**Product and user**
- A table-top four-axis SCARA robot arm for small-part picking, assembly and testing.
- We sell through dealers, who install it and repair it with hand tools. Planned volume is 600 a year.

**Performance**
- Reach 400 mm, vertical stroke 150 mm.
- Payload 2 kg rated, 5 kg at most.
- Travel: shoulder ±110°, elbow ±125°, tool rotation ±180° or more.
- Speed with 2 kg: shoulder and elbow 500°/s, lift 900 mm/s, tool rotation 1,500°/s. The stretched arm gets to 500°/s within 0.3 s.
- Repeatability ±0.02 mm in the plane.
- Ready after power-up without a homing move.

**Size and mass**
- 15 kg at most, so that one person can set it up.
- Base with its sockets within 250 by 180 mm of table, mating plug not counted.
- Nothing higher than 700 mm above the table.

**Must fit**
- Table: four M8 threads on 150 by 140 mm.
- Tools: a 16 mm h7 shaft end, at least 25 mm of it free.
- Our control cabinet: 220 V, four servo axes, 600 W of motors in all. One heavy plug at the back of the base.
- At the arm, for the customer's gripper: two 6 mm air lines and 15 signal wires.

**Safety and surroundings**
- ISO 10218-1. Shoulder and elbow need mechanical stops that hold at full speed with 5 kg.
- The load must not drop when power fails.
- Indoors, 5 to 40 °C, two shifts, IP20.

**Cost**
- Factory cost up to €3,000, for a dealer price near €6,500.

**Shop and suppliers**
- We have sheet metal work, CNC machining, welding, grinding and an assembly hall. Regular suppliers do castings, forgings, extrusions, plastics, rubber, heat treatment, coating, circuit boards and cable sets.

**Design reasoning**

**What 0.02 mm asks of the joints**

At 400 mm, 0.02 mm is 0.00005 rad, or 10 arc-seconds. A planetary reducer with 3 arc-minutes of backlash would let the tool wander 0.35 mm. Both arm joints therefore get strain wave gears, 50 to 1, each with its own crossed roller bearing.

Two links of 200 mm give the reach. The elbow motor could stand in the base and drive through a belt, but that gains little. The motor weighs 0.78 kg, and at 200 mm it adds 0.78 × 0.2² = 0.03 kg m². A 5 kg payload at full reach alone is 0.8. The motor sits on the elbow.

**Torque for a stretched arm**

I estimate the outer arm at 5.8 kg and the shaft with its turning parts at 0.8 kg. With 2 kg at the tool, the inertia about the shoulder is about 1.0 kg m², and with 5 kg about 1.5.
- The gear is rated at 21 N m with a 44 N m peak. 44 / 1.0 gives 44 rad/s², so 500°/s (8.7 rad/s) takes 0.2 s.
- I set the joint speed at 600°/s. That is 100 rpm, or 5,000 rpm at a 200 W motor that allows 6,500.

The elbow carries much less inertia and could use a smaller gear. The cost aim decides against it: one gear, one motor and one motor flange serve both joints, so we need 1,200 of each a year, and dealers stock one drive. The gear is 80 mm across and leaves 5 mm of wall in an arm 90 mm wide.

With 5 kg the weight of the stretched arm tilts the shoulder bearing with about 41 N m. If the lift pushes up with its full 400 N, that becomes 400 × 0.4 m plus 18 N m for the arms, about 180 N m. The gear supplier must say what the bearing takes, and the lift's acceleration may have to be limited at full reach.

**One shaft that lifts and turns**

A vertical slide could carry a separate roll motor, but then 0.63 kg of motor rides up and down with every part. Instead, one 16 mm hollow shaft has both screw and spline grooves. One nut lifts it, the other turns it, and both motors stay on the arm.
- **Lift.** The lead is 16 mm, and belt wheels of 30 and 40 teeth drive the nut. 1,100 mm/s takes 4,125 rpm at the nut and 5,500 at the motor. The 100 W motor gives 0.32 × 40/30 × 2π / 0.016 = 168 N before losses. Holding 5 kg and the shaft takes 52 N.
- **Roll.** Two toothed belts give 3 × 4 = 12 to 1. A single stage from 20 teeth would need a wheel 229 mm across. A 5 kg load held 100 mm off the axis is 0.05 kg m², and 7 N m brings it to 1,500°/s in 0.19 s. At that torque the last belt pulls 7 / 0.0382 = 183 N, against 300 N for its 15 mm width.

Both motors have brakes. With the lift nut alone locked, the weight could still turn the shaft and spiral it down.

The spline nut sits in a hub on two preloaded angular contact bearings. The screw nut stands above it in a one-piece bracket, dowelled to the arm plate. Its seat leaves 0.2 mm of float all round, and it is tightened only once the shaft runs freely.

**Stopping 80 joules**

A stretched arm with 5 kg at 600°/s carries about ½ × 1.46 × 10.5² = 80 J. Steel on steel would pass that on as a shock. A lug under the inner arm therefore wears a pad of hard urethane, with a wing of 7.5 cm³ on each side. The wing meets a steel block on the base 1° past the ±127° range. I estimate 22 kN, which two hardened 8 mm dowels take in shear. But they stand only 9 mm deep in the aluminium base, which bears 22,000 / (2 × 8 × 9) = 153 MPa on average and more at the edge. Most of the force also reaches the shoulder bearing. Both must be worked out before release; if the holes give, the base needs a thicker top or larger dowels. The blow also throws 5 kg sideways with about 5 × 0.4 × 22,000 × 0.0675 / 1.46 = 2,030 N. Even with the shaft raised that is 2,030 × 0.087 = 177 N m at the spline nut, far above its 42.9. Shaft and nut must be shown to keep hold of the load, or the stop needs a longer way. The elbow has a smaller pair for 17 J, 1° past ±142°.

The lift ends on urethane cushions 5 mm beyond each end of the stroke. Snap rings keep the stop collars from being knocked along the shaft.

**Ten leads and two air tubes past two joints**

The motors fill the middle of both gears, so nothing can pass through the joints. A 34.5 mm corrugated conduit arches from the base to the top of the elbow instead. With the arm straight, its crown is at about 592 mm.

The leads are laid up by one turn, so that bending draws none of them along. At each end a heavy tie holds the bundle against sheet steel, so no pull gets to a plug. All plugs pass the fittings, and the harness can be built and tested on the bench.

Absolute encoders remove the homing move. Four lithium cells behind the rear panel keep their counts. Each has its own lead to a fuse on the battery board.

**Shapes that suit 600 a year**

- **Base.** A casting would need a pattern, and machining on the same faces. An extruded 6063 section brings foot, 8 mm walls and 12 mm top in one piece; it is sawn to 185 mm and milled. The shoulder motor hangs inside, which keeps the base small.
- **Arms and nut bracket.** Milled from 6061 bar. Each gear floor is cut parallel to its partner face within ±0.02 mm. Pockets take out weight.
- **Round pieces.** Turned, with most fits that must share an axis cut in one chucking. The journals of hub and idler shaft are ground.
- **Panels, brackets, motor plates.** Laser-cut sheet, bent where needed, with pressed-in nuts where the sheet is too thin for threads.
- **Cover.** Moulded in ABS, 2.5 mm thick with 1° of draft. All openings lie in the direction of pull, so the mould needs no slides. It is about 277 mm deep, because the tower is closed over the risen shaft.

Gears, motors, screw spline, bearings, belts, pulleys, conduit and connectors are bought.

**Assembly and the dealer's bench**

Each arm motor is built up with its flange and wave generator, and four screws hold this unit in the gear. The shoulder drive is lowered into the base, then the inner arm goes on. The outer arm is completed separately: elbow drive, hub, idler, roll motor, nut bracket, and last the shaft from below. The harness follows, then the cover, stop block and panels. A 4 mm pin at each arm joint sets the encoder zero.

For service the cover slides up the conduit, which exposes both wrist motors. The two roll belts lie partly under the nut bracket, which comes off once the shaft is out. Motor plates and idler holder slide 3 mm each way to tension the belts. The rear panel draws out 100 mm with its batteries.

**Check against the brief**

- Reach 400 mm, stroke 150 mm: met. At the bottom the shaft's end is 33 mm below the table top, so the full stroke needs a lower work surface. Above the table 117 mm is left, less the tool; can the buyer set the work lower? Raising the base by 33 mm instead would put the conduit's crown at up to 703 mm, which is too high.
- Payload 2 and 5 kg: drive forces suffice; the tilting loads on the shoulder bearing and the spline nut are to be confirmed and tested. With 5 kg lowered, full speed overloads the nut, and with both joints at 600°/s so do 5 kg raised and 2 kg lowered. The controller's speed limit, worked out below, prevents this.
- Travel: met for each joint by itself, ±127° and ±142°. With both turned far the same way, even to 110° and 125°, the outer arm would run into the conduit, so the controller keeps the sum of the two angles within ±200°. At 110° of shoulder that leaves 90° of elbow, and 125° of elbow leaves 75° of shoulder. In the tightest pose, 58° and 142°, the tool's axis stands 200 × (sin 58° + sin 200°) = 101 mm beside the conduit's foot, which leaves about 36 mm between arm and fitting. How far the conduit sways is to be tested. Can the buyer do without the barred poses? Roll has no mechanical stop and is limited to ±360° by software.
- Speeds: met by motor speed, at 600°/s, 1,100 mm/s and 1,700°/s. At full reach with the shaft lowered, the controller holds 2 kg hanging 50 mm below its end to 478°/s in both joints, short of the 500 asked for. This miss stays open: 500 puts 152 × 0.287 = 44 N m on the nut, so it takes a stronger spline nut, or the buyer's consent to the lower speed. The 0.3 s run-up is met by estimate, at 0.2 s.
- Repeatability: to be tested.
- No homing: met, while the batteries last. At under 1 mA, a 2.4 Ah cell gives over 2,400 hours without power.
- Mass: about 13 kg by estimate, to be weighed.
- Table space: met, 219 by 160 mm with socket and screw heads. Higher up, the conduit bows about 74 mm behind the base.
- Height: about 592 mm with the arm straight. Turning the shoulder brings the conduit's ends closer and lifts its crown, by estimate to 670 mm at most; to be tested.
- Table threads, 16 mm tool end with 29 mm free, 220 V, 600 W, single main plug, air and signal lines: met.
- ISO 10218-1 and the stops: to be tested, once the stop's missing sums are done. After a full-speed blow the pad must be renewed and the gear, shaft and spline nut checked.
- Load held without power: brakes on both wrist motors; to be tested.
- IP20: to be tested. The cover's tower is closed. Open and 70 mm lower, it would leave a 36 mm hole over the lower 98 mm of the stroke, where the rising shaft could crush a finger. The shaft's top rises to 461 mm above the table, and to 466 where the cushion stops it; the tower's ceiling is at 476. With the shoulder at 0° and the elbow folded to 142°, the tower's middle is 200 × sin 142° = 123 mm beside the conduit's arch, which leaves about 80 mm between them. With the shoulder at 58° as well, it is only 200 × sin 20° = 68 mm beside the line between the conduit's ends. That leaves about 28 mm for the conduit's sway, which is to be tested. The tower also shuts the shaft's bore from above, so the gripper's lines must run down outside.
- Temperature and two-shift duty: to be tested. There is no fan. The life of gears, bearings and screw spline has yet to be calculated.
- Dealer repair: hand tools do for wrist and elbow, though a new belt means taking out the shaft, and for the roll belts the nut bracket too. The shoulder motor is the weak spot: the base is too low to drop it out, so the arm has to come off.
- Cost: not costed, so the €3,000 isn't shown; gears, motors and screw spline must be quoted first. Shared arm drives, belts at the wrist and the extruded base serve it.

Also open is the slender shaft. Fully lowered at full reach and 600°/s, 2 kg pulls outward with 88 N and bends it by at least 0.6 mm. 5 kg pulls with 219 N. Even with its centre at the shaft's end, that is about 52 N m at a spline nut rated at 42.9 N m. Fast moves should be made with the shaft raised, above all with 5 kg. Speeding up and braking load the nut too: with 5 kg on the stretched arm, the shoulder's peak torque alone adds 5 × 0.4 × 44 / 1.5 = 59 N sideways, or 17 N m with the load 50 mm below the lowered shaft. The controller therefore limits the speed and acceleration of both joints so that the pull and this sideways force, taken together, times their lever stay within 40 N m at the nut. The lever is 237 mm with the shaft lowered, less what the shaft is raised, plus how far the load's centre hangs below its end. Until other values are entered, the controller assumes 5 kg hanging 50 mm low; heavy loads will take longer. The pulls above are for the shoulder turning alone. With both joints at 600°/s, 2 kg pulls with 2 × 10.47² × (0.2 + 4 × 0.2) = 219 N, which also overloads the nut; at the 500°/s asked for, it is 152 N, about 36 N m. At 300°/s in both joints, 5 kg pulls with 5 × 5.24² × (0.2 + 4 × 0.2) = 137 N, about 33 N m at the nut. At 600°/s in both it pulls with 548 N, and even with the shaft raised by 150 mm that is 548 × (52 / 219 − 0.15) = 48 N m. All these loads have their centre at the shaft's end. With the centre 50 mm lower, 2 kg at 500°/s adds 152 × 0.05 = 8 N m to its 36 and overloads the nut as well. The limit holds it to √(40 / (2 × 0.287)) = 8.35 rad/s, or 478°/s, and 5 kg hung as low to 302°/s.

The limit on speed and acceleration and the bar on poses are settings of the controller, and aren't in the model yet. The arm can't be released without them.

Open points:
- The buyer's answers on the 478°/s and the lower work surface, and whether the buyer's cabinet can hold both settings.
- The shoulder stop's missing sums: the dowel holes, the shoulder bearing, and whether shaft and spline nut keep hold of 5 kg.
- The buyer's answer on the barred poses. If they are needed, another way for the conduit must be worked out, which the model that follows doesn't have.

design.py (build123d, millimetres) builds the pieces and their assembly, and ends with product, the parts list, where each made piece names the folder of its shop programs. Its other words: bodies: what moves as one, the first standing still; joins: how the copies of a body hold; joints: a tree, each at 0 in the pose drawn; couples: gears, screws, belts and cables; cables: drawn only; order: each copy with the way it comes from, and how far; show: about six seconds of the product at work; stands: false if it is held, hung or bolted down; mounted: what a wall, door or bench holds; yearly: how many are made in a year; spec: the ratings, loads, sizes and flows of such a product; drives: what moves each axis; tools: tool points with their payload; unit: two parts of one bought reducer or screw; tolerances: datums, sizes and fits that matter, by piece. Part 1 of 4:

FILE: design.py
"""Four-axis SCARA robot: 400 mm reach, 150 mm stroke, 2 kg rated and 5 kg at most."""
import math

from build123d import *


# ---------------------------------------------------------------- axes
INNER_LINK, OUTER_LINK = 200, 200
J1_RANGE, J2_RANGE, J4_RANGE, OVERRUN = 127, 142, 360, 1  # the stops' pads touch OVERRUN past the range
STROKE, STROKE_MARGIN = 150, 5

# ---------------------------------------------------------------- threads and fits (ISO 261, ISO 273 medium)
PITCH = {3: 0.5, 4: 0.7, 5: 0.8, 8: 1.25}
CLEAR = {3: 3.4, 4: 4.5, 5: 5.5, 8: 9}
SINK = {3: (6, 3.2), 4: (8, 4.4), 8: (14, 8.4)}  # counterbore: across, deep
CAP_HEAD = {3: 5.5, 4: 7, 5: 8.5, 8: 13}
HEX_KEY = {3: 2.5, 4: 3, 5: 4, 8: 6}
CSK_D = 6.8  # takes ISO 10642 M3
LEAD_IN, SLIP, CLOSE_SLIP = 0.5, 0.04, 0.02  # chamfer of seats; what comes off a spigot, and off one that centres a drive
OVERSIZE = {10: 0.006, 50: 0.01}  # of a bearing's journal, ground to k5
DOWEL, BLOCK_DOWEL, INDEX_D = (4, 12), (3, 10), 4  # ISO 2338, half in each piece; the pin that sets the encoders' zeros
DOWEL_SLOT = 1  # the second dowel of a pair stands in a slot so much longer, which points at the first
INDEX_SLOT = 2  # the index pin's lower hole is a slot so much longer, which points at the joint's axis
KEY_END, KEY_ROOM = 1.5, 0.3  # keys are DIN 6885 A, given as (wide, long, sunk): from the shaft's end, and room over the key
SHEET, BEND_R = 2, 2
CLINCH = {3: (4.2, 6.3, 1.5), 4: (5.4, 7.9, 2)}  # self-clinching nuts: hole in the sheet; body across, high

# ---------------------------------------------------------------- base
BASE_L, BASE_W, BASE_H, BASE_FRONT, BASE_EDGE_R = 185, 120, 129, 61, 6
BASE_REAR = BASE_FRONT - BASE_L
BASE_MID = BASE_FRONT - BASE_L / 2
FOOT_W, FOOT_T, FOOT_R, FOOT_RELIEF = 160, 10, 3, (96, 2)  # the base stands on two rails
FOOT_HOLES, FOOT_HOLE_D = (150, 140), 9  # for M8 into the table
BASE_WALL, BASE_FLOOR, BASE_TOP, BASE_INSIDE_R = 8, 10, 12, 5
FOOT_DOWEL_D, FOOT_DOWEL_SPAN, FOOT_DOWEL_DEPTH = 6, 112, 7  # H7, under the side walls
PANEL_SCREW_Y, PANEL_SCREW_Z, PANEL_THREAD = 55.5, (7, 59, 119), 8
PANEL_SCREWS = [(side * PANEL_SCREW_Y, z) for side in (-1, 1) for z in PANEL_SCREW_Z] + [(0, PANEL_SCREW_Z[0])]
PANEL_INSET = 0.5
CONDUIT_X, CONDUIT_D = -97, 34.5
FITTING_D, FITTING_H, FITTING_FLUTES = 41, 39, 16
FITTING_LATCHES, LATCH_WINDOW, LATCH_Z = 3, (2, 10, 10), 21  # windows over the conduit's catches: deep, wide, high
FITTING_M, FITTING_PITCH, FITTING_THREAD, FITTING_BORE = 32, 1.5, 11, 27  # M32 x 1.5

# ---------------------------------------------------------------- strain wave gear, hat type, size 17
GEAR_RATIO, GEAR_D, GEAR_L = 50, 80, 32.5
SPLINE_D, SPLINE_L, TEETH_D = 60, 10, 44
GEAR_INNER_PCD, GEAR_INNER_N, GEAR_OUTER_PCD, GEAR_OUTER_N = 54, 16, 74, 12
GEAR_FLANGE_T, GEAR_RACE_D, GEAR_ROLLER = 3, 62, 3
WAVE_HUB_D, WAVE_HUB_END = 22, 13.3
OLDHAM_D, OLDHAM_Z, OLDHAM_DOG, OLDHAM_PLAY = 29, (-3, 1), (5, 1.5), 0.2  # the coupling lets the cam centre itself
GEAR_FLOOR, GEAR_GRIP = 9, 6  # walls under the circular spline and under the outer screws' heads
GEAR_WAY_D = 43  # the wave generator comes out through it, on its motor
SPLINE_SEAL, FLEX_SEAL, SPIGOT_SEAL, PILOT_SEAL = (46, 1), (65, 1.5), (GEAR_WAY_D, 1), (47, 1.5)  # O-rings: bore, cord
SEAL_CHAMFER = 1.4  # squeezes a cord of 1 into the corner of a spigot by 18%
WAVE_WASHER_D, WAVE_WASHER_T = 20, 2.5

# ---------------------------------------------------------------- servo motors of 60 and 40 mm frame
BIG = dict(side=60, flange=8.5, body=58, cap=22, pilot=50, pilot_h=3, pcd=70, screw=5, shaft=14, shaft_l=30, journal=17, rotor=30,
           key=(5, 20, 3))
SMALL = dict(side=40, flange=5, body=55, cap=22, pilot=30, pilot_h=2.5, pcd=46, screw=4, shaft=8, shaft_l=25, journal=8, rotor=20,
             key=(3, 16, 1.8))  # motors of this frame are sold with a key of 3 on their shaft of 8
BRAKE_L, BRAKE_PLUG_Z = 32, 24
PLUG_SIZE, PLUG_Y, PLUG_IN, PLUG_X, SIDE_PLUG_Y = (9, 11, 14), 8, 4, 23, 5.8
MOTOR_FLANGE_D, MOTOR_FLANGE_T, MOTOR_FLANGE_BORE, MOTOR_FLANGE_SPIGOT, MOTOR_FLANGE_THREAD = 80, 8, 30, 6, 10
MOTOR_FLANGE_SCREW_AT = (9, 34)  # beside the motor, where a long key reaches them

# ---------------------------------------------------------------- shoulder
FLANGE_D, FLANGE_T, FLANGE_PCD, FLANGE_N = 108, 10, 96, 12
FLANGE_SPIGOT_D, FLANGE_POCKET = 86, 8
SHOULDER_Z = BASE_H + FLANGE_T - FLANGE_POCKET  # face of the circular spline
FLANGE_SPIGOT_L = GEAR_FLOOR + BASE_H - SHOULDER_Z

# ---------------------------------------------------------------- hard stops: a lug under the arm, in a urethane pad, meets a block
# A pad is one piece of urethane, 70 Shore D, shear modulus 17 MPa or more: 10.6 J a cm3 in half its length. Its two wings lie on the
# lug's dovetailed flanks, and a screw holds it up. At full speed with 5 kg:
#   J1 brings 80 J to a wing of 7.5 cm3, which gives 8.5 degrees at 22 kN; the arm's flank has 9.5 degrees, or 110 J, to the conduit's fitting
#   J2 brings 17 J to a wing of 1.9 cm3, which gives 11 degrees at 5 kN
# After such a blow the pad is renewed and the gear is checked. half_angle: of the block; wing: degrees; block, lug, grip: heights
J1_STOP = dict(reach=J1_RANGE, inner=55, outer=80, half_angle=23, wing=17, block=20, lug=15, grip=8)
J2_STOP = dict(reach=J2_RANGE, inner=42, outer=62, half_angle=7.5, wing=23, block=5.5, lug=4.5, grip=2.5)
PAD_BACK, PAD_THREAD, LUG_R = 10, 9.5, 3  # the back joins the wings round the lug
STOP_SCREW_AT, STOP_DOWEL_AT, STOP_RELIEF_D = (-65, 8), (-68, 21), FITTING_D + 2
STOP_DOWEL, STOP_DOWEL_M6, STOP_DOWEL_DEPTH = (8, 20), 0.01, 9
STOP_DOWEL_HOLE, STOP_DOWEL_ROOM = 8.1, STOP_DOWEL[1] - STOP_DOWEL_DEPTH + 1  # blind, so that the block shuts the dowels in

# ---------------------------------------------------------------- inner arm
ARM_W, ARM_T, ARM_Z, ARM_CHAMFER = 90, 30, 150, 0.5
ARM_INDEX_L, ARM_INDEX_WAY, ELBOW_INDEX_L = 15, 4.5, 8  # the index pin's reamed length, its way down to that, and the elbow's slot
CAP_D, CAP_T, CAP_PCD, CAP_N, CAP_THREAD, CAP_GAP = 84, 3, 60, 3, 6, 0.3  # flush caps over the gear screws
ARM_WELL_D, ARM_WELL_FLOOR = 52, 5
ARM_POCKET, ARM_POCKET_AT, ARM_POCKET_R, ARM_POCKET_DEPTH = (58, 33), (119, 20.5), 9, 22  # two, with a rib between

# ---------------------------------------------------------------- outer arm plate; x counts from the elbow
PLATE_Z, PLATE_EDGE = 186, 15
PLATE_T, PLATE_RIM_W = 18, 83.8  # the rim stands inside the cover
PLATE_TOP = PLATE_Z + PLATE_T
ELBOW_Z = PLATE_TOP - GEAR_FLOOR
BLOCK_T, BLOCK_W, BLOCK_H, BLOCK_GAP = 12, 28, 26, 1
BLOCK_SEAT, BLOCK_SCREW_Y, BLOCK_GRIP, BLOCK_THREAD, BLOCK_DOWEL_SPAN = 42.5, 8, 6, 7.5, 7
BLOCK_BACK = ARM_W / 2 + BLOCK_GAP + BLOCK_T
ELBOW_INDEX_R = BLOCK_BACK - BLOCK_T / 2
# Under the cover the plate rises to a deck, with a tub for the roll drive and a boss for the hub's bearings
DECK_T, DECK_W, DECK_TAIL_W, DECK_REAR, DECK_WAIST, DECK_FRONT, DECK_R, DECK_THREAD = 32, 80, 66, 32, 84, 166, 9, 8.5
TUB_FLOOR, TUB_W, TUB_FRONT, TUB_MOUTH, TUB_WELL, TUB_WELL_FLOOR, HUB_BOSS_T = 12, 64, 156, 45, (18, 26), 7, 24
DECK_Z, PLATE_EARTH_AT = PLATE_Z + DECK_T, (101, -36)
PLATE_EARTH_TURN = 165  # the terminal lies along the deck, and points at the near harness bracket

# ---------------------------------------------------------------- ball screw spline 16 x 16
SHAFT_D, SHAFT_BORE, SHAFT_L, SHAFT_Z, SHAFT_LEAD = 16, 11, 344, 104, 16
BALL_GROOVE_R, BALL_GROOVE_DEPTH, SPLINE_GROOVES = 1.4, 0.8, 3
TOOL_END, TOOL_FLAT, TOOL_SEAT_D = 29, (10, 1), 3  # 16 h7 tool end with a flat and a cone for set screws
COLLAR_D, COLLAR_T, COLLAR_SLIT, COLLAR_SCREW_X, COLLAR_SEAT, COLLAR_SINK_D = 30, 9, 1.5, 11.3, 4.5, 7.2
COLLAR_SET_Z = 3.5
SNAP_WIRE, SNAP_GAP, SNAP_GROOVE_R, SNAP_SUNK, SNAP_RECESS_D = 1.6, 3.5, 0.9, 2.4, 17.7  # DIN 7993 A16, shut in by each collar
SLEEVE_D, SLEEVE_L, SLEEVE_FLANGE_D, SLEEVE_FLANGE_T, SLEEVE_PCD = 31, 50, 51, 7, 40  # spline nut
NUT_D, NUT_L, NUT_DROP = 32, 38, 20  # screw nut
NUT_RING_D, NUT_RING_L, NUT_FLANGE_D, NUT_FLANGE_T, NUT_PCD, NUT_PULLEY_PCD = 42, 15, 54, 6, 48, 25
CUSHION_D, LOWER_CUSHION_T = 28, 19
LOWER_CUSHION_Z = PLATE_Z - SLEEVE_FLANGE_T - LOWER_CUSHION_T
LIFT_UP = LOWER_CUSHION_Z - (SHAFT_Z + TOOL_END + COLLAR_T) - STROKE_MARGIN

# ---------------------------------------------------------------- spline hub in a preloaded pair of angular contact bearings
HUB_BEARING, HUB_SPACER_L, HUB_SPACER_PLAY = (50, 65, 7), 6, 0.1  # back to back, their lines of load cross the axis 40 apart
HUB_FLOOR, HUB_WAY_D, HUB_SHOULDER_D, HUB_GAP = 3, 61, 54, 0.4  # the gap lets the screws clamp the rings
HUB_L, HUB_JOURNAL_D = HUB_FLOOR + 2 * HUB_BEARING[2] + HUB_SPACER_L, HUB_BEARING[0] + OVERSIZE[HUB_BEARING[0]]
RETAINER_D, RETAINER_T, RETAINER_PCD, RETAINER_N, RETAINER_THREAD = 80, 3, 73, 6, 8
RETAINER_SPIGOT, RETAINER_SPIGOT_D = HUB_BOSS_T - HUB_L + HUB_GAP, HUB_BEARING[1] - 0.2

# ---------------------------------------------------------------- belt drives, all 3GT
# At peak torque the roll belt pulls 183 N, the motor belt 61 N and the lift belt 67 N; 3GT works at up to 20 N a mm of width.
BELT_PITCH, BELT_LINE, BELT_BACK = 3, 0.381, 0.89  # the pitch line above the pulley's rim, and the back above that
GROOVE_R, GROOVE_SUNK, TOOTH_R = 0.86, 0.28, 0.8
LIFT_BELT = dict(small=30, large=40, teeth=80, width=10)
MOTOR_BELT = dict(small=20, large=60, teeth=76, width=10)
ROLL_BELT = dict(small=20, large=80, teeth=116, width=15)
RIM_T, RIM_H, BELT_PLAY, PULLEY_HUB, MOTOR_BELT_DROP = 1, 1.8, 0.5, (20, 7.5), 11.5  # hub: across, long; drop: from a motor's face to its belt
ROLL_PULLEY_FACE, ROLL_PULLEY_WELL = 17, (58, 12)
LIFT_PULLEY_L, LIFT_PULLEY_LIP, LIFT_PULLEY_BORE = 9.5, 2.5, 17


def pitch_r(belt, wheel):
    return belt[wheel] * BELT_PITCH / (2 * math.pi)


def centres(belt):
    """The distance between the axes at which this belt lies taut."""
    small, large, c = pitch_r(belt, "small"), pitch_r(belt, "large"), belt["teeth"] * BELT_PITCH / 3
    for _ in range(20):
        a = math.asin((large - small) / c)
        c = (belt["teeth"] * BELT_PITCH - small * (math.pi - 2 * a) - large * (math.pi + 2 * a)) / (2 * math.cos(a))
    return round(c, 2)


IDLER_X = OUTER_LINK - centres(ROLL_BELT)
ROLL_MOTOR_X = IDLER_X - centres(MOTOR_BELT)
LIFT_MOTOR_X = OUTER_LINK - centres(LIFT_BELT)
TENSION = 3  # how far holder and motor plates slide each way
IDLER_BEARING, IDLER_SPACER, IDLER_HEAD, IDLER_KEY = (10, 26, 8), (14, 3), (14, 1.5), (3, 25, 1.8)  # bearing 6000
IDLER_Z, IDLER_THREAD, IDLER_WASHER, IDLER_GAP = 183, 10.5, (12, 1.6), 0.5  # the gap lets the end screw clamp pulleys and bearings
HOLDER_D, HOLDER_FLANGE_D, HOLDER_FLANGE_T, HOLDER_SCREW_Y, HOLDER_SLOT_SINK = 32, 56, 5, 23, (9, 2)
HOLDER_SHOULDER_D, HOLDER_END_PLAY, HOLDER_SLOT_W = 22, 0.2, HOLDER_D + 0.2

# ---------------------------------------------------------------- nut bracket: a bridge on two legs, dowelled to the deck
BRACKET_LEG, BRACKET_LEDGE, BRACKET_T, BRACKET_REAR, BRACKET_BLOCK_X, BRACKET_R, BRACKET_WINDOW_W = 19, 31, 47, 108, 164, 6, 45
BRACKET_SCREW_X, BRACKET_DOWEL_X, BRACKET_GRIP, BRACKET_THREAD = (118, 160), 139, 22, 9.5
BRACKET_TOP, LEG_Y = DECK_Z + BRACKET_T, (DECK_W + TUB_W) / 4
NUT_THREAD, NUT_FLOAT = 7.5, 0.2  # the screw nut floats in its seat until the shaft has centred it over the spline nut
MOTOR_PLATE_SIDE, MOTOR_PLATE_T, MOTOR_PLATE_W, MOTOR_PLATE_EAR, MOTOR_PLATE_R = 44, 4, 64, 9, 2
MOTOR_PLATE_SCREWS = [(x, side * 26.5) for x in (-13.5, 0.5) for side in (-1, 1)]
ROLL_MOTOR_Z, LIFT_MOTOR_Z = DECK_Z + MOTOR_PLATE_T, DECK_Z + BRACKET_LEDGE + MOTOR_PLATE_T
MOTOR_BELT_Z, LIFT_BELT_Z = ROLL_MOTOR_Z - MOTOR_BELT_DROP, LIFT_MOTOR_Z - MOTOR_BELT_DROP  # their middles
ROLL_BELT_Z = MOTOR_BELT_Z + (MOTOR_BELT["width"] + ROLL_BELT["width"]) / 2 + 2 * BELT_PLAY + RIM_T
IDLER_TOP = ROLL_BELT_Z + ROLL_BELT["width"] / 2 + BELT_PLAY + RIM_T
UPPER_CUSHION_T = SHAFT_Z + SHAFT_L - COLLAR_T + LIFT_UP - STROKE - STROKE_MARGIN - (BRACKET_TOP + NUT_L - NUT_DROP)

# ---------------------------------------------------------------- cover; heights count from the plate's edge
COVER_Z = PLATE_Z + PLATE_EDGE
COVER_H, COVER_DRAFT, COVER_EDGE_R, COVER_SEAM = 180, 1, 6, 0.8
ROOF_FLAT, ROOF_RUN, ROOF_DROP = 72, 174, 114  # level as far as ROOF_FLAT, then a quarter ellipse
TOWER_H, TOWER_D, TOWER_CONE, TOWER_LEAN, TOWER_BLEND, TOWER_EDGE_R = 208, 41, 7, 2, 10, 1.5  # its rear flank is the flatter
HOOD_Z, HOOD_D = (150, 278), (48.6, 42)  # the tower's closed upper part: it starts inside the tower, and ends 15 clear of the risen shaft
COVER_WALL, SHUT_DRAFT = 2.5, 3
TRAY_R, TRAY_END, TRAY_CORNER, WINDOW_R, WINDOW_END = 33, 95, 6, 23.5, 82  # sunk seat round the top panel
COVER_SCREWS = [(x, side * 20) for x in (-20, 88) for side in (-1, 1)]
NOSE_SCREWS = [(OUTER_LINK + 32, side * 17.5) for side in (-1, 1)]
NOSE_SINK_D, POST_L, COVER_PLAY = 6.6, 35, 0.5  # the screws' holes are larger by COVER_PLAY, for the scatter of the shrinkage

# ---------------------------------------------------------------- top panel and its brackets
TOP_PANEL_Z, TOP_PANEL_END, TOP_PANEL_LIP, TOP_PANEL_TONGUE = 375, 96, 18, (36, 56)
TOP_PANEL_SCREW_X, TOP_PANEL_SCREW_DROP, TOP_EARTH_X = (26, 82), 11, (10, 62)
SIDE_T, SIDE_FOOT, SIDE_SCREW_X, SIDE_EDGE, SIDE_WAIST_Z, SIDE_WINDOW = 3, (32, 80), (48.5, 72), 7.5, 268, (56, 318, 22, 60)
AIR_X, AIR_Y, AIR_D, AIR_H = 40, 9, 12, 20  # two air fittings beside the conduit
AIR_TUBE, AIR_HEX, AIR_INSIDE = 6, 14, 16
USER_X, BUTTON_AT, LAMP_AT, BUTTON_D, LAMP_D = 57, (73, -10), (73, 11), 12, 8
DSUB_SCREWS, DSUB_HOLE_D, DSUB_FLANGE = 33.3, 3.2, (39.2, 12.5, 0.8)  # D-sub, shell size A of IEC 60807-3
DSUB_REAR, DSUB_CUTOUT = (27.5, 10.7, 4.5), (29, 11.5)  # its rear shell passes the sheet
USER_PLUG, USER_PLUG_END, SMALL_PLUG, SMALL_PLUG_END, SWITCH_L = (18, 5), 16, (5, 3.5), 24, 18  # keyed plugs, and where they end behind the panel
STUD_D, STUD_L, TERMINAL_T, TERMINAL_L, TOOTHED_T = 4, 10, 0.8, 16.5, 0.5  # earth studs, ring terminals and toothed washers

# ---------------------------------------------------------------- leads in the conduit: a ring of cables round the two air tubes
POWER, SIGNAL, USER = (5.5, "orange rubber"), (5, "green rubber"), (6, "grey rubber")
BRAKE, LAMP_LEAD, EARTH_LEAD, TUBE = (3.5, "red rubber"), (3, "yellow rubber"), (2.8, "#b5c21f rubber"), (AIR_TUBE, "blue plastic")
RING = [USER, BRAKE, POWER, POWER, POWER, SIGNAL, SIGNAL, EARTH_LEAD, SIGNAL, LAMP_LEAD]
LANE_R, AIR_LANE = 10, 3.2
LAY = 360  # between the fittings the leads are laid up by one turn, so that each is as much inside a bend as outside it
LOOP_X, LOOP_Z = -58, (81, 74, 67)  # service loops in the base: middle, and the tops of three layers
SEAL_D, SEAL_T, SEAL_SEAT = 31, 10, (30, 2)  # slit grommets; one is squeezed into each fitting, onto a shoulder: across, height

# ---------------------------------------------------------------- the harness is tied down at each end of the conduit
# A heavy tie closes a grommet from 31 to 28 on the leads, and draws it against a neck of sheet steel. No pull gets past it to the plugs.
TIE, TIE_R, TIE_NECK, TIE_PLAY = dict(width=7.6, thick=1.6, head=(11.8, 7.6, 12)), 14, 8, 0.5  # head: along the strap, proud, high
CEILING = BASE_H - BASE_TOP
TIE_BRACKET_W, TIE_BRACKET_FOOT, TIE_BRACKET_TOE, TIE_SCREW_AT, BASE_TIE_Z = 38, 32, (16, 3), (12, 25), 103
BRIDGE_Z, BRIDGE_H, BRIDGE_END, BRIDGE_TONGUE = TOP_PANEL_Z - FITTING_THREAD - SEAL_T, 14, 33, 9  # BRIDGE_Z: its top edge
LEAD_TIE, LEAD_TIE_X, LEAD_TIE_Z, LEAD_TIE_SLOT = dict(width=2.5, thick=1, head=(5, 3.6, 4.7)), 72, (238, 280), (3, 4)  # on the plate's earth lead

# ---------------------------------------------------------------- rear panel and encoder batteries
SOCKET_Z, SOCKET_CUTOUT, SOCKET_SCREWS, SOCKET_FLANGE, SOCKET_INSIDE = 36, (65, 35), (83, 32), (93, 43, 4), 14  # size 10B bulkhead housing
MODULE, MODULE_PITCH = (16, 14, 40), (18, 15)  # its six contact modules pass through the conduit fittings
REAR_USER_AT, REAR_AIR_AT, EARTH_AT = (-9, 82), [(-38, 82), (20, 82)], (-22, 67)  # y, z; clear of the main plug's levers
BATTERY_Y, BATTERY_L, BATTERY_Z, BATTERY_FOOT, BATTERY_FOOT_Z = 49, 82, (14, 113), 19, 82
BATTERY_SCREWS = [(37.5, z) for z in (89, 106)]
CELL_D, CELL_L, CELL_PITCH, CELL_AT = 14.5, 50.5, 15.4, (-74, 47)  # four cells of the largest AA size; x, z of their holder
CELL_HOLDER, CELL_FLOOR = (57, 63, 12.5), 2.5
BOARD_SIZE, BOARD_AT, BOARD_HOLES, BOARD_POST = (66, 28, 1.6), (-78, 97), 58, 6
BOARD_PLUG_X = (-16, 21)

UP, DOWN = (Align.CENTER, Align.CENTER, Align.MIN), (Align.CENTER, Align.CENTER, Align.MAX)
FLIP = Rot(180, 0, 0)


# ================================================================ features that many pieces share
def polar(radius, angle):
    return radius * math.cos(math.radians(angle)), radius * math.sin(math.radians(angle))


def bolt_circle(pcd, count, start=0, x=0):
    return [(x + u, v) for u, v in (polar(pcd / 2, start + 360 * k / count) for k in range(count))]


def on(points, z, flip=False):
    """Places on the level z, whose holes go down, or up if flip."""
    return [Pos(x, y, z) * FLIP if flip else Pos(x, y, z) for x, y in points]


def tapped(size, depth):
    """A blind thread, and the tap drill's hole beyond it."""
    Cylinder(size / 2, depth, align=DOWN, mode=Mode.SUBTRACT)
    Cylinder((size - PITCH[size]) / 2, depth + 2 * PITCH[size], align=DOWN, mode=Mode.SUBTRACT)


def sunk(diameter, depth):
    Cylinder(diameter / 2, depth, align=DOWN, mode=Mode.SUBTRACT)


def seat(diameter, depth, edge=LEAD_IN):
    """A bore with its lead-in."""
    sunk(diameter, depth)
    Cone(diameter / 2, diameter / 2 + edge, edge, align=DOWN, mode=Mode.SUBTRACT)


def section(points):
    """The half section (radius, height) of a round piece."""
    with BuildSketch(Plane.XZ) as half:
        Polygon(*points, align=None)
    return half.sketch


def broken(points):
    """The corners (radius, height, chamfer) as a plain outline."""
    outline = []
    for k, (r, z, *edge) in enumerate(points):
        for other in (points[k - 1], points[(k + 1) % len(points)]) if edge else (None,):
            share = edge[0] / math.dist((r, z), other[:2]) if edge else 0
            outline.append((r + (other[0] - r) * share, z + (other[1] - z) * share) if edge else (r, z))
    return outline


def turned(points):
    with BuildPart() as part:
        revolve(section(broken(points)), Axis.Z)
    return part.part


def tube(bore, outside, low, high):
    return turned([(bore / 2, low), (outside / 2, low), (outside / 2, high), (bore / 2, high)])


def link_outline(length, width):
    with BuildSketch() as outline:
        with Locations((length / 2, 0)):
            SlotCenterToCenter(length, width)
    return outline.sketch


def round_two(small, large, distance):
    """A band's outline round a circle at the origin and a larger one along +x."""
    lean = math.degrees(math.asin((large - small) / distance))
    near, (x, y) = polar(small, 90 + lean), polar(large, 90 + lean)
    with BuildSketch() as outline:
        with BuildLine():
            Line(near, (distance + x, y))
            ThreePointArc((distance + x, y), (distance + large, 0), (distance + x, -y))
            Line((distance + x, -y), (near[0], -near[1]))
            ThreePointArc((near[0], -near[1]), (-small, 0), near)
        make_face()
    return outline.sketch


def parallel_key(key):
    width, length, _ = key
    with BuildPart() as part:
        with BuildSketch():
            SlotOverall(length, width)
        extrude(amount=width)
    return part.part


def key_place(shaft, end, key):
    """Where a key lies in a shaft that ends at z = end."""
    return Pos(shaft / 2 - key[2], 0, end - KEY_END - key[1] / 2) * Rot(0, 90, 0)


def keyway(bore, key):
    """A hub's keyway, right through."""
    Box(bore / 2 + key[0] - key[2] + KEY_ROOM, key[0], 4 * key[1], align=(Align.MIN, Align.CENTER, Align.CENTER), mode=Mode.SUBTRACT)


def dowel_slot(place, d):
    with BuildSketch() as slot:
        with Locations(place):
            SlotCenterToCenter(DOWEL_SLOT, d, rotation=90)
    return slot.sketch


def index_slot(place):
    with BuildSketch() as slot:
        with Locations(place):
            SlotCenterToCenter(INDEX_SLOT, INDEX_D)
    return slot.sketch


def hexagon(across_flats, z=0):
    with BuildSketch(Plane.XY.offset(z)) as outline:
        RegularPolygon(across_flats / 2, 6, major_radius=False)
    return outline.sketch


# ================================================================ hard stops, about their joint's axis
def sector(stop, half_angle, bulge=0):
    """A piece of a ring, ahead of the axis. bulge: how far its outer arc stands out in the middle."""
    inner, outer = [[polar(stop[edge], side * half_angle) for side in (-1, 1)] for edge in ("inner", "outer")]
    with BuildSketch() as outline:
        with BuildLine():
            ThreePointArc(inner[0], (stop["inner"], 0), inner[1])
            Line(inner[1], outer[1])
            ThreePointArc(outer[1], (stop["outer"] + bulge, 0), outer[0])
            Line(outer[0], inner[0])
        make_face()
    return outline.sketch


def pad_angle(stop):
    """To a wing's free face, which is radial and meets the block squarely."""
    return 180 - stop["half_angle"] - stop["reach"] - OVERRUN


def pad_screw(stop):
    return stop["outer"] + PAD_BACK / 2, 0


def stop_lug_outline(stop):
    with BuildSketch() as outline:
        add(sector(stop, pad_angle(stop) - stop["wing"]))
        fillet(outline.vertices().group_by(Axis.X)[-1], LUG_R)
    return outline.sketch


def stop_pad_outline(stop):
    with BuildSketch() as outline:
        add(sector(stop, pad_angle(stop), PAD_BACK))
        add(stop_lug_outline(stop), mode=Mode.SUBTRACT)
    return outline.sketch


def stop_pad(stop):
    """It hangs under z = 0, and is as high as its lug."""
    with BuildPart() as pad:
        extrude(stop_pad_outline(stop), stop["lug"], dir=(0, 0, -1))
        with Locations(*on([pad_screw(stop)], -stop["lug"], flip=True)):
            sunk(CLEAR[3], stop["lug"])
            sunk(SINK[3][0], stop["lug"] - stop["grip"])
    return pad.part


def make_shoulder_stop_pad():
    return stop_pad(J1_STOP)


def make_elbow_stop_pad():
    return stop_pad(J2_STOP)


def stop_block_outline(stop):
    """Behind the axis."""
    with BuildSketch() as outline:
        add(sector(stop, stop["half_angle"]), rotation=180)
    return outline.sketch


STOP_SCREWS, STOP_DOWELS = [[(x, side * y) for side in (-1, 1)] for x, y in (STOP_SCREW_AT, STOP_DOWEL_AT)]


def shoulder_block_outline():
    """Relieved round the conduit's fitting."""
    with BuildSketch() as outline:
        add(stop_block_outline(J1_STOP))
        with Locations((CONDUIT_X, 0)):
            Circle(STOP_RELIEF_D / 2, mode=Mode.SUBTRACT)
    return outline.sketch


def make_shoulder_stop_block():
    with BuildPart() as block:
        extrude(shoulder_block_outline(), J1_STOP["block"], dir=(0, 0, 1))
        with Locations(*on(STOP_SCREWS, J1_STOP["block"])):
            sunk(CLEAR[8], J1_STOP["block"])
            sunk(*SINK[8])
        with Locations(*on(STOP_DOWELS, 0, flip=True)):
            sunk(STOP_DOWEL_HOLE, STOP_DOWEL_ROOM)
    return block.part


# ================================================================ base
def base_section():
    with BuildSketch() as profile:
        Rectangle(BASE_W, BASE_H, align=(Align.CENTER, Align.MIN))
        Rectangle(FOOT_W, FOOT_T, align=(Align.CENTER, Align.MIN))
        fillet(profile.vertices().group_by(Axis.Y)[-1], BASE_EDGE_R)
        fillet([v for v in profile.vertices().group_by(Axis.Y)[1] if abs(v.X) < FOOT_W / 2], FOOT_R)
        Rectangle(*FOOT_RELIEF, align=(Align.CENTER, Align.MIN), mode=Mode.SUBTRACT)
        with Locations((0, BASE_FLOOR)):
            RectangleRounded(BASE_W - 2 * BASE_WALL, BASE_H - BASE_FLOOR - BASE_TOP, BASE_INSIDE_R, align=(Align.CENTER, Align.MIN),
                             mode=Mode.SUBTRACT)
    return profile.sketch


FLANGE_SCREWS = bolt_circle(FLANGE_PCD, FLANGE_N, 180 / FLANGE_N)
SHOULDER_INDEX, FLANGE_DOWEL = (FLANGE_PCD / 2, 0), (-FLANGE_PCD / 2, 0)
BASE_EARTH_AT = (CONDUIT_X, 0)  # a key reaches it through the fitting's thread
FOOT_SCREWS = [(BASE_MID + u * FOOT_HOLES[0] / 2, v * FOOT_HOLES[1] / 2) for u in (-1, 1) for v in (-1, 1)]
FOOT_DOWELS = [(0, side * FOOT_DOWEL_SPAN / 2) for side in (-1, 1)]
TIE_SCREWS = [(side * TIE_SCREW_AT[0], TIE_SCREW_AT[1]) for side in (-1, 1)]  # from the conduit's axis
FRONT_FACE = Plane.YZ.offset(BASE_FRONT).location  # y, z, and outward
REAR_FACE = Plane((BASE_REAR, 0, 0), x_dir=(0, -1, 0), z_dir=(-1, 0, 0)).location  # -y, z, and outward


def make_base_housing():
    with BuildPart() as base:
        extrude(Plane.YZ.offset(BASE_REAR) * base_section(), BASE_L)
        with Locations((0, 0, BASE_H)):
            seat(FLANGE_SPIGOT_D, BASE_TOP)
        with Locations(*on(FLANGE_SCREWS, BASE_H)):
            sunk(5, BASE_TOP)
        with Locations((*FLANGE_DOWEL, BASE_H)):
            sunk(DOWEL[0], DOWEL[1] / 2)
        with Locations(*on(STOP_SCREWS, BASE_H)):
            sunk(8, BASE_TOP)
        with Locations(*on(STOP_DOWELS, BASE_H)):
            sunk(STOP_DOWEL[0], STOP_DOWEL_DEPTH)
        with Locations((*BASE_EARTH_AT, BASE_FLOOR)):
            sunk(4, BASE_FLOOR)
        with Locations((CONDUIT_X, 0, BASE_H)):
            sunk(FITTING_M, BASE_TOP)
            with Locations(*TIE_SCREWS):
                sunk(CLEAR[4], BASE_TOP)
        with Locations(*on(FOOT_SCREWS, FOOT_T)):
            sunk(FOOT_HOLE_D, FOOT_T)
        with Locations(*on(FOOT_DOWELS, 0, flip=True)):
            sunk(FOOT_DOWEL_D, FOOT_DOWEL_DEPTH)
        with Locations(FRONT_FACE, REAR_FACE), Locations(*PANEL_SCREWS):
            tapped(3, PANEL_THREAD)
    return base.part


def front_panel_outline():
    with BuildSketch() as outline:
        with Locations((0, (BASE_H + FOOT_RELIEF[1]) / 2)):
            Rectangle(BASE_W - 2 * PANEL_INSET, BASE_H - FOOT_RELIEF[1] - 2 * PANEL_INSET)
        fillet(outline.vertices().group_by(Axis.Y)[-1], BASE_EDGE_R - PANEL_INSET)
        fillet(outline.vertices().group_by(Axis.Y)[0], 1)
        with Locations(*PANEL_SCREWS):
            Circle(CLEAR[3] / 2, mode=Mode.SUBTRACT)
    return outline.sketch


def make_front_panel():
    with BuildPart() as panel:
        extrude(front_panel_outline(), SHEET)
    return panel.part


def from_behind(*points):
    """Places (y, z) as the rear panel sees them."""
    return [(-y, z) for y, z in points]


SOCKET_HOLES = [(u * SOCKET_SCREWS[0] / 2, v * SOCKET_SCREWS[1] / 2) for u in (-1, 1) for v in (-1, 1)]
SOCKET_NUTS = [(u, SOCKET_Z + v) for u, v in SOCKET_HOLES]


def user_socket_cutout():
    """The opening for the rear shell, which runs out into the jack posts' holes."""
    with BuildSketch() as cutout:
        RectangleRounded(*DSUB_CUTOUT, 2)
        SlotCenterToCenter(DSUB_SCREWS, DSUB_HOLE_D)
    return cutout.sketch


def rear_panel_outline():
    with BuildSketch() as outline:
        add(front_panel_outline())
        with Locations((0, SOCKET_Z)):
            RectangleRounded(*SOCKET_CUTOUT, 2, mode=Mode.SUBTRACT)
        with Locations(*from_behind(REAR_USER_AT)):
            add(user_socket_cutout(), mode=Mode.SUBTRACT)
        for diameter, places in ((AIR_D + 0.3, from_behind(*REAR_AIR_AT)), (CLEAR[4], from_behind(*BATTERY_SCREWS)), (CLINCH[4][0], SOCKET_NUTS),
                                 (STUD_D, from_behind(EARTH_AT))):
            with Locations(*places):
                Circle(diameter / 2, mode=Mode.SUBTRACT)
    return outline.sketch


def make_rear_panel():
    with BuildPart() as panel:
        extrude(rear_panel_outline(), SHEET)
    return panel.part


CELL_SCREWS = [(CELL_AT[0], CELL_AT[1] + side * CELL_PITCH * 1.5) for side in (-1, 1)]
BOARD_SCREWS = [(BOARD_AT[0] + side * BOARD_HOLES / 2, BOARD_AT[1]) for side in (-1, 1)]
BATTERY_FACE = Plane((0, BATTERY_Y - SHEET, 0), x_dir=(1, 0, 0), z_dir=(0, -1, 0)).location  # x, z, and inward
BATTERY_NECK = 8  # the foot's bend stands clear of the plate


def make_battery_bracket():
    """A plate along the side wall, with a foot on the rear panel. Origin: the outside corner of the bend, on the floor."""
    low, high = BATTERY_Z
    with BuildPart() as bracket:
        with BuildSketch(Plane.XY.offset(BATTERY_FOOT_Z)) as angle:
            Polygon((0, 0), (0, -BATTERY_FOOT), (SHEET, -BATTERY_FOOT), (SHEET, -SHEET), (BATTERY_NECK, -SHEET), (BATTERY_NECK, 0), align=None)
            fillet(angle.vertices().sort_by_distance((SHEET, -SHEET, 0))[0], BEND_R)
            fillet(angle.vertices().sort_by_distance((0, 0, 0))[0], BEND_R + SHEET)
        extrude(amount=high - BATTERY_FOOT_Z)
        with Locations((BATTERY_NECK, 0, low)):
            Box(BATTERY_L - BATTERY_NECK, SHEET, high - low, align=(Align.MIN, Align.MAX, Align.MIN))
        with Locations(Plane.XZ.offset(SHEET)), Locations(*[(x - BASE_REAR, z) for x, z in CELL_SCREWS + BOARD_SCREWS]):
            sunk(CLINCH[3][0], SHEET)
        with Locations(Plane.YZ.offset(SHEET)), Locations(*[(y - BATTERY_Y, z) for y, z in BATTERY_SCREWS]):
            sunk(CLINCH[4][0], SHEET)
    return bracket.part


def angle_section(first, second):
    """A square bend with its outside corner on the origin, and legs along +x and +y."""
    with BuildSketch() as angle:
        Polygon((0, 0), (first, 0), (first, SHEET), (SHEET, SHEET), (SHEET, second), (0, second), align=None)
        fillet(angle.vertices().sort_by_distance((SHEET, SHEET, 0))[0], BEND_R)
        fillet(angle.vertices().sort_by_distance((0, 0, 0))[0], BEND_R + SHEET)
    return angle.sketch


TIE_SHOULDER = CEILING - BASE_TIE_Z - TIE["width"] / 2 - TIE_PLAY  # from the ceiling down to the neck


def tie_bracket_neck():
    """Below the leg's shoulders: the neck that the tie goes round, and the toe that keeps it on. y counts from the ceiling."""
    length = TIE["width"] + 2 * TIE_PLAY
    with BuildSketch() as neck:
        with Locations((0, -TIE_SHOULDER)):
            Rectangle(TIE_NECK, length, align=(Align.CENTER, Align.MAX))
        with Locations((0, -TIE_SHOULDER - length)):
            RectangleRounded(*TIE_BRACKET_TOE, 1, align=(Align.CENTER, Align.MAX))
    return neck.sketch


def make_tie_bracket():
    """An angle under the base's top, whose leg hangs beside the leads. Origin: the conduit's axis, on the ceiling."""
    with BuildPart() as bracket:
        corner = Plane((0, TIE_R, 0), x_dir=(0, 1, 0), z_dir=(-1, 0, 0))
        extrude(corner * angle_section(TIE_BRACKET_FOOT - TIE_R, TIE_SHOULDER), TIE_BRACKET_W / 2, both=True)
        extrude(Plane.XZ.offset(-TIE_R) * tie_bracket_neck(), SHEET, dir=(0, 1, 0))
        with Locations(*TIE_SCREWS):
            sunk(CLINCH[4][0], SHEET)
    return bracket.part


def make_battery_board():
    with BuildPart() as board:
        with BuildSketch():
            RectangleRounded(*BOARD_SIZE[:2], 2)
            with GridLocations(BOARD_HOLES, 1, 2, 1):
                Circle(1.6, mode=Mode.SUBTRACT)
        extrude(amount=BOARD_SIZE[2])
    return board.part


# ================================================================ shoulder and elbow drives
SPLINE_SCREWS = bolt_circle(GEAR_INNER_PCD, GEAR_INNER_N, 180 / GEAR_INNER_N)
FLEX_SCREWS = bolt_circle(GEAR_OUTER_PCD, GEAR_OUTER_N, 180 / GEAR_OUTER_N)
MOTOR_FLANGE_SCREWS = [(u * MOTOR_FLANGE_SCREW_AT[0], v * MOTOR_FLANGE_SCREW_AT[1]) for u in (-1, 1) for v in (-1, 1)]
SHOULDER_FLANGE = [(GEAR_WAY_D / 2, -FLANGE_SPIGOT_L, SEAL_CHAMFER), ((FLANGE_SPIGOT_D - SLIP) / 2, -FLANGE_SPIGOT_L, LEAD_IN),
                   ((FLANGE_SPIGOT_D - SLIP) / 2, 0), (FLANGE_D / 2, 0), (FLANGE_D / 2, FLANGE_T, 1), (SPLINE_D / 2, FLANGE_T, LEAD_IN),
                   (SPLINE_D / 2, FLANGE_T - FLANGE_POCKET), (GEAR_WAY_D / 2, FLANGE_T - FLANGE_POCKET)]
PILOT_SEAL_T = 0.8 * PILOT_SEAL[1]  # the O-ring lies squeezed between the motor's pilot and the floor of its seat
PILOT_FLOOR, MOTOR_SPIGOT_D = BIG["pilot_h"] + PILOT_SEAL_T - MOTOR_FLANGE_T, GEAR_WAY_D - CLOSE_SLIP
MOTOR_FLANGE = [(BIG["pilot"] / 2, -MOTOR_FLANGE_T, 0.3), (MOTOR_FLANGE_D / 2, -MOTOR_FLANGE_T, LEAD_IN), (MOTOR_FLANGE_D / 2, 0),
                (MOTOR_SPIGOT_D / 2, 0), (MOTOR_SPIGOT_D / 2, MOTOR_FLANGE_SPIGOT, LEAD_IN), (MOTOR_FLANGE_BORE / 2, MOTOR_FLANGE_SPIGOT),
                (MOTOR_FLANGE_BORE / 2, PILOT_FLOOR), (BIG["pilot"] / 2, PILOT_FLOOR)]
WAVE_WASHER = [(CLEAR[5] / 2, 0), (WAVE_WASHER_D / 2, 0), (WAVE_WASHER_D / 2, WAVE_WASHER_T, LEAD_IN), (CLEAR[5] / 2, WAVE_WASHER_T)]


def drive_holes(face, thickness):
    """On the face toward the motor: sunk holes for the circular spline, and threads for the motor flange."""
    with Locations(face):
        with Locations(*SPLINE_SCREWS):
            sunk(CLEAR[3], thickness)
            sunk(*SINK[3])
        with Locations(*MOTOR_FLANGE_SCREWS):
            tapped(4, MOTOR_FLANGE_THREAD)


def make_shoulder_flange():
    with BuildPart() as flange:
        revolve(section(broken(SHOULDER_FLANGE)), Axis.Z)
        drive_holes(Pos(0, 0, -FLANGE_SPIGOT_L) * FLIP, GEAR_FLOOR)
        with Locations(*on(FLANGE_SCREWS, FLANGE_T)):
            sunk(CLEAR[5], FLANGE_T)
        extrude(index_slot(SHOULDER_INDEX), FLANGE_T, mode=Mode.SUBTRACT)
        with Locations((*FLANGE_DOWEL, FLANGE_T)):
            sunk(DOWEL[0], FLANGE_T)
    return flange.part


def motor_flange_outline():
    """As narrow as the motor, so that the elbow's motor lifts out past the deck."""
    with BuildSketch() as outline:
        Circle(MOTOR_FLANGE_D / 2)
        Rectangle(BIG["side"], 2 * MOTOR_FLANGE_D, mode=Mode.INTERSECT)
    return outline.sketch


def make_motor_flange():
    with BuildPart() as flange:
        revolve(section(broken(MOTOR_FLANGE)), Axis.Z)
        Box(BIG["side"], 2 * MOTOR_FLANGE_D, 4 * MOTOR_FLANGE_T, mode=Mode.INTERSECT)
        with Locations(*MOTOR_FLANGE_SCREWS):
            sunk(CLEAR[4], MOTOR_FLANGE_T)
        with Locations(*bolt_circle(BIG["pcd"], 4, 45)):
            sunk(BIG["screw"], MOTOR_FLANGE_T)
    return flange.part


def make_wave_generator_washer():
    return turned(WAVE_WASHER)


def seal_groove(seal, z, way):
    """The corners of a face groove that squeezes its O-ring by a quarter, from the inside outward."""
    middle, half = (seal[0] + seal[1]) / 2, 0.7 * seal[1]
    return [(middle - half, z), (middle - half, z + way * 0.75 * seal[1]), (middle + half, z + way * 0.75 * seal[1]), (middle + half, z)]


def make_circular_spline():
    with BuildPart() as ring:
        revolve(section(broken([(TEETH_D / 2, 0), *seal_groove(SPLINE_SEAL, 0, 1), (SPLINE_D / 2 - 0.01, 0, LEAD_IN), (SPLINE_D / 2 - 0.01, SPLINE_L),
                                (TEETH_D / 2, SPLINE_L)])), Axis.Z)
        with Locations(*on(SPLINE_SCREWS, 0, flip=True)):
            sunk(3, SPLINE_L - 2)
    return ring.part


def raceway(radius):
    middle = (SPLINE_L + GEAR_L - GEAR_FLANGE_T) / 2
    return [(radius, middle - GEAR_ROLLER), (radius + GEAR_ROLLER, middle), (radius, middle + GEAR_ROLLER)]


def make_crossed_roller_inner_ring():
    r, top = GEAR_RACE_D / 2 - 0.04, GEAR_L - GEAR_FLANGE_T - 1
    return turned([(TEETH_D / 2 + 2, SPLINE_L), (r, SPLINE_L), *raceway(r), (r, top), (TEETH_D / 2 + 2, top)])


def make_crossed_roller_outer_ring():
    r, top = GEAR_RACE_D / 2, GEAR_L - GEAR_FLANGE_T
    with BuildPart() as ring:
        revolve(section(broken([(r, SPLINE_L), (GEAR_D / 2 - 0.01, SPLINE_L, LEAD_IN), (GEAR_D / 2 - 0.01, top), (r, top), *raceway(r)[::-1]])),
                Axis.Z)
        with Locations(*on(FLEX_SCREWS, top)):
            sunk(3, 9)
    return ring.part


def make_flexspline():
    r, wall, low = TEETH_D / 2 - 0.05, 0.6, GEAR_L - GEAR_FLANGE_T
    with BuildPart() as hat:
        revolve(section(broken([(r - wall, 0.5), (r, 0.5), (r, low + 1), (GEAR_RACE_D / 2, low + 1), (GEAR_RACE_D / 2, low),
                                (GEAR_D / 2 - 0.01, low), (GEAR_D / 2 - 0.01, GEAR_L, LEAD_IN), *seal_groove(FLEX_SEAL, GEAR_L, -1)[::-1],
                                (GEAR_RACE_D / 2, GEAR_L), (GEAR_RACE_D / 2, low + 1 + wall), (r - wall, low + 1 + wall)])), Axis.Z)
        with Locations(*on(FLEX_SCREWS, GEAR_L)):
            sunk(CLEAR[3], GEAR_FLANGE_T)
    return hat.part


MOTOR_FACE = -GEAR_FLOOR - MOTOR_FLANGE_T  # from the face of the circular spline
SHAFT_SHOULDER = BIG["pilot_h"] + 1


def oldham_dogs(z, turn):
    with BuildSketch(Plane.XY.offset(z)) as dogs:
        Circle(OLDHAM_D / 2)
        Circle(WAVE_HUB_D / 2 + OLDHAM_PLAY, mode=Mode.SUBTRACT)
        Rectangle(2 * OLDHAM_D, OLDHAM_DOG[0], rotation=turn, mode=Mode.INTERSECT)
    return dogs.sketch


def make_wave_generator():
    r, bore, low = TEETH_D / 2 - 0.7, WAVE_HUB_D / 2 + OLDHAM_PLAY, OLDHAM_Z[1]
    with BuildPart() as cam:
        revolve(section([(bore, low), (r - 5, low), (r - 5, 1.5), (r, 1.5), (r, 8.5), (r - 5, 8.5), (r - 5, 7.5), (bore, 7.5)]), Axis.Z)
        extrude(oldham_dogs(low, 0), -OLDHAM_DOG[1])
    return cam.part


def make_oldham_ring():
    with BuildPart() as ring:
        add(tube(WAVE_HUB_D + 2 * OLDHAM_PLAY, OLDHAM_D, *OLDHAM_Z))
        with Locations(Pos(0, 0, OLDHAM_Z[0]) * Rot(0, 0, 90), (0, 0, OLDHAM_Z[1])):
            Box(2 * OLDHAM_D, OLDHAM_DOG[0] + CLOSE_SLIP, 2 * OLDHAM_DOG[1] + 0.2, mode=Mode.SUBTRACT)
    return ring.part


def make_wave_generator_hub():
    low, bore, r, flange = MOTOR_FACE + SHAFT_SHOULDER, BIG["shaft"] / 2, WAVE_HUB_D / 2, OLDHAM_Z[0]
    with BuildPart() as hub:
        revolve(section(broken([(bore, low, LEAD_IN), (r, low), (r, flange - 2), (OLDHAM_D / 2, flange - 2), (OLDHAM_D / 2, flange), (r, flange),
                                (r, 7.5), (r + 1.5, 7.5), (r + 1.5, 8.5), (r, 8.5), (r, WAVE_HUB_END), (bore, WAVE_HUB_END)])), Axis.Z)
        extrude(oldham_dogs(flange, 90), OLDHAM_DOG[1])
        keyway(BIG["shaft"], BIG["key"])
    return hub.part


def o_ring(bore, cord):
    with BuildPart() as ring:
        Torus((bore + cord) / 2, cord / 2)
    return ring.part


# ================================================================ servo motors: the face on z = 0, the shaft toward +z
def motor_outline(m, z, relieved=True):
    with BuildSketch(Plane.XY.offset(z)) as outline:
        RectangleRounded(m["side"], m["side"], m["side"] / 12)
        with Locations(*bolt_circle(m["pcd"], 4, 45)):
            Circle(CAP_HEAD[m["screw"]] / 2 + 1.2 if relieved else CLEAR[m["screw"]] / 2, mode=Mode.SUBTRACT)
        if relieved:
            Circle(m["pcd"] / 2, mode=Mode.INTERSECT)
    return outline.sketch


def motor_stator(m):
    with BuildPart() as stator:
        extrude(motor_outline(m, -m["flange"], relieved=False), m["flange"])
        extrude(motor_outline(m, -m["body"]), m["body"] - m["flange"])
        add(turned([(0, 0), (m["pilot"] / 2 - 0.01, 0), (m["pilot"] / 2 - 0.01, m["pilot_h"], 0.3), (0, m["pilot_h"])]))
        Hole(m["journal"] / 2 + 0.04)
        with Locations((0, 0, -13)):
            sunk(m["rotor"] + 0.8, m["body"] - 23)
    return stator.part

def motor_key_place(m):
    return key_place(m["shaft"], m["shaft_l"], m["key"])


def motor_rotor(m):
    with BuildPart() as rotor:
        with Locations((0, 0, m["pilot_h"] + 1)):
            Cylinder(m["journal"] / 2, m["body"] + m["pilot_h"], align=DOWN)
        with Locations((0, 0, -13.1)):
            Cylinder(m["rotor"] / 2, m["body"] - 23.2, align=DOWN)
        Cylinder(m["shaft"] / 2, m["shaft_l"], align=UP)
        chamfer(rotor.edges().sort_by(Axis.Z)[-1], LEAD_IN)
        add(motor_key_place(m) * parallel_key(m["key"]), mode=Mode.SUBTRACT)
        if m is BIG:
            with Locations((0, 0, m["shaft_l"])):
                sunk(5, 12)
    return rotor.part


def plug_places(m):
    """Floors of the power, the encoder and the brake socket, from the encoder's seat; z points out along the cable."""
    if m is BIG:
        return [Pos(PLUG_X, side * PLUG_Y, -PLUG_IN) * FLIP for side in (-1, 1)]
    spots = [(side * SIDE_PLUG_Y, -m["cap"] / 2 + 2) for side in (-1, 1)] + [(0, BRAKE_L - BRAKE_PLUG_Z)]
    return [Pos(m["side"] / 2, y, z) * Rot(0, 90, 0) * Rot(0, 0, 90) for y, z in spots]


def plug_outline(size=PLUG_SIZE):
    with BuildSketch() as outline:
        Rectangle(*size[:2])
        chamfer(outline.vertices().group_by(Axis.X)[0], min(size[:2]) / 4.5)  # keyed
    return outline.sketch


def motor_encoder(m):
    with BuildPart() as cap:
        extrude(motor_outline(m, -m["cap"]), m["cap"])
        chamfer(cap.edges().group_by(Axis.Z)[0], 1)
        if m is BIG:
            with Locations((PLUG_X - 7, 0, -2 * PLUG_IN)):
                Box(m["side"], m["side"], m["cap"], align=(Align.MIN, Align.CENTER, Align.MAX), mode=Mode.SUBTRACT)
        for place in plug_places(m)[:2]:
            with Locations(place):
                Box(PLUG_SIZE[0] + 3, PLUG_SIZE[1] + 3, 2 * PLUG_IN)
            extrude(place * plug_outline(), PLUG_IN, mode=Mode.SUBTRACT)
    return cap.part


def motor_plugs(m):
    with BuildPart() as plugs:
        for place in plug_places(m):
            extrude(place * plug_outline(), PLUG_SIZE[2] - 3)
            with Locations(place):
                Cylinder(3.6, PLUG_SIZE[2], align=UP)
    return plugs.part


def make_motor_brake():
    socket = Pos(0, 0, -BRAKE_L) * plug_places(SMALL)[2]
    with BuildPart() as brake:
        extrude(motor_outline(SMALL, -BRAKE_L), BRAKE_L)
        with Locations((0, 0, -4)):  # room of armature and lining
            sunk(SMALL["pilot"], 6)
        with Locations(socket):
            Box(PLUG_SIZE[0] + 3, PLUG_SIZE[1] + 3, 2 * PLUG_IN)
        extrude(socket * plug_outline(), PLUG_IN, mode=Mode.SUBTRACT)
    return brake.part


# ================================================================ inner arm
CAP_SCREWS = bolt_circle(CAP_PCD, CAP_N)
SHOULDER_POCKET = SHOULDER_Z + GEAR_L - ARM_Z
ELBOW_POCKET = ARM_Z + ARM_T - (ELBOW_Z - GEAR_L)
ELBOW_INDEX = (INNER_LINK - ELBOW_INDEX_R, 0)


def make_inner_arm():
    """With both arms straight ahead, one pin drops through it into the shoulder flange's slot, and one through the index block into its own."""
    with BuildPart() as arm:
        extrude(link_outline(INNER_LINK, ARM_W), ARM_T)
        chamfer(arm.edges().filter_by(Plane.XY), ARM_CHAMFER)
        extrude(stop_lug_outline(J1_STOP), J1_STOP["lug"], dir=(0, 0, -1))
        extrude(Pos(INNER_LINK, 0, ARM_T) * stop_block_outline(J2_STOP), J2_STOP["block"], dir=(0, 0, 1))
        with Locations(*on([pad_screw(J1_STOP)], 0, flip=True)):
            tapped(3, PAD_THREAD)
        for gear_side, cap_side, pocket in ((FLIP, Pos(0, 0, ARM_T), SHOULDER_POCKET),
                                            (Pos(INNER_LINK, 0, ARM_T), Pos(INNER_LINK, 0, 0) * FLIP, ELBOW_POCKET)):
            with Locations(gear_side):
                seat(GEAR_D, pocket)
            with Locations(cap_side):
                sunk(CAP_D, CAP_T)
                sunk(ARM_WELL_D, ARM_T - pocket - ARM_WELL_FLOOR)
                with Locations(*FLEX_SCREWS):
                    sunk(CLEAR[3], ARM_T - pocket)
                    sunk(SINK[3][0], ARM_T - pocket - GEAR_GRIP)
                with Locations(*on(CAP_SCREWS, -CAP_T)):
                    tapped(3, CAP_THREAD)
        with BuildSketch():
            with Locations(*[(ARM_POCKET_AT[0], side * ARM_POCKET_AT[1]) for side in (-1, 1)]):
                RectangleRounded(*ARM_POCKET, ARM_POCKET_R)
        extrude(amount=ARM_POCKET_DEPTH, mode=Mode.SUBTRACT)
        with Locations((*SHOULDER_INDEX, ARM_T)):
            sunk(INDEX_D, ARM_T)
            sunk(ARM_INDEX_WAY, ARM_T - ARM_INDEX_L)
        extrude(Pos(0, 0, ARM_T + J2_STOP["block"]) * index_slot(ELBOW_INDEX), -ELBOW_INDEX_L, mode=Mode.SUBTRACT)
    return arm.part


def make_arm_cap():
    with BuildPart() as cap:
        Cylinder(CAP_D / 2 - CAP_GAP, CAP_T, align=UP)
        with Locations(*on(CAP_SCREWS, CAP_T)):
            CounterSinkHole(CLEAR[3] / 2, CSK_D / 2, counter_sink_angle=90)
    return cap.part


# ================================================================ outer arm
RETAINER_SCREWS = bolt_circle(RETAINER_PCD, RETAINER_N)
HOLDER_SCREWS = [(0, side * HOLDER_SCREW_Y) for side in (-1, 1)]
BLOCK_SCREWS = [(side * BLOCK_SCREW_Y, PLATE_EDGE / 2) for side in (-1, 1)]
BLOCK_DOWELS = [(0, (PLATE_EDGE + side * BLOCK_DOWEL_SPAN) / 2) for side in (-1, 1)]
BLOCK_FACE = Plane((-BLOCK_SEAT, 0, 0), x_dir=(0, -1, 0), z_dir=(-1, 0, 0)).location
BRACKET_SCREWS = [(x, side * LEG_Y) for x in BRACKET_SCREW_X for side in (-1, 1)]
BRACKET_DOWELS = [(BRACKET_DOWEL_X, side * LEG_Y) for side in (-1, 1)]
ROLL_PLATE_HOLES, LIFT_PLATE_HOLES = [[(at + x, y) for x, y in MOTOR_PLATE_SCREWS] for at in (ROLL_MOTOR_X, LIFT_MOTOR_X)]
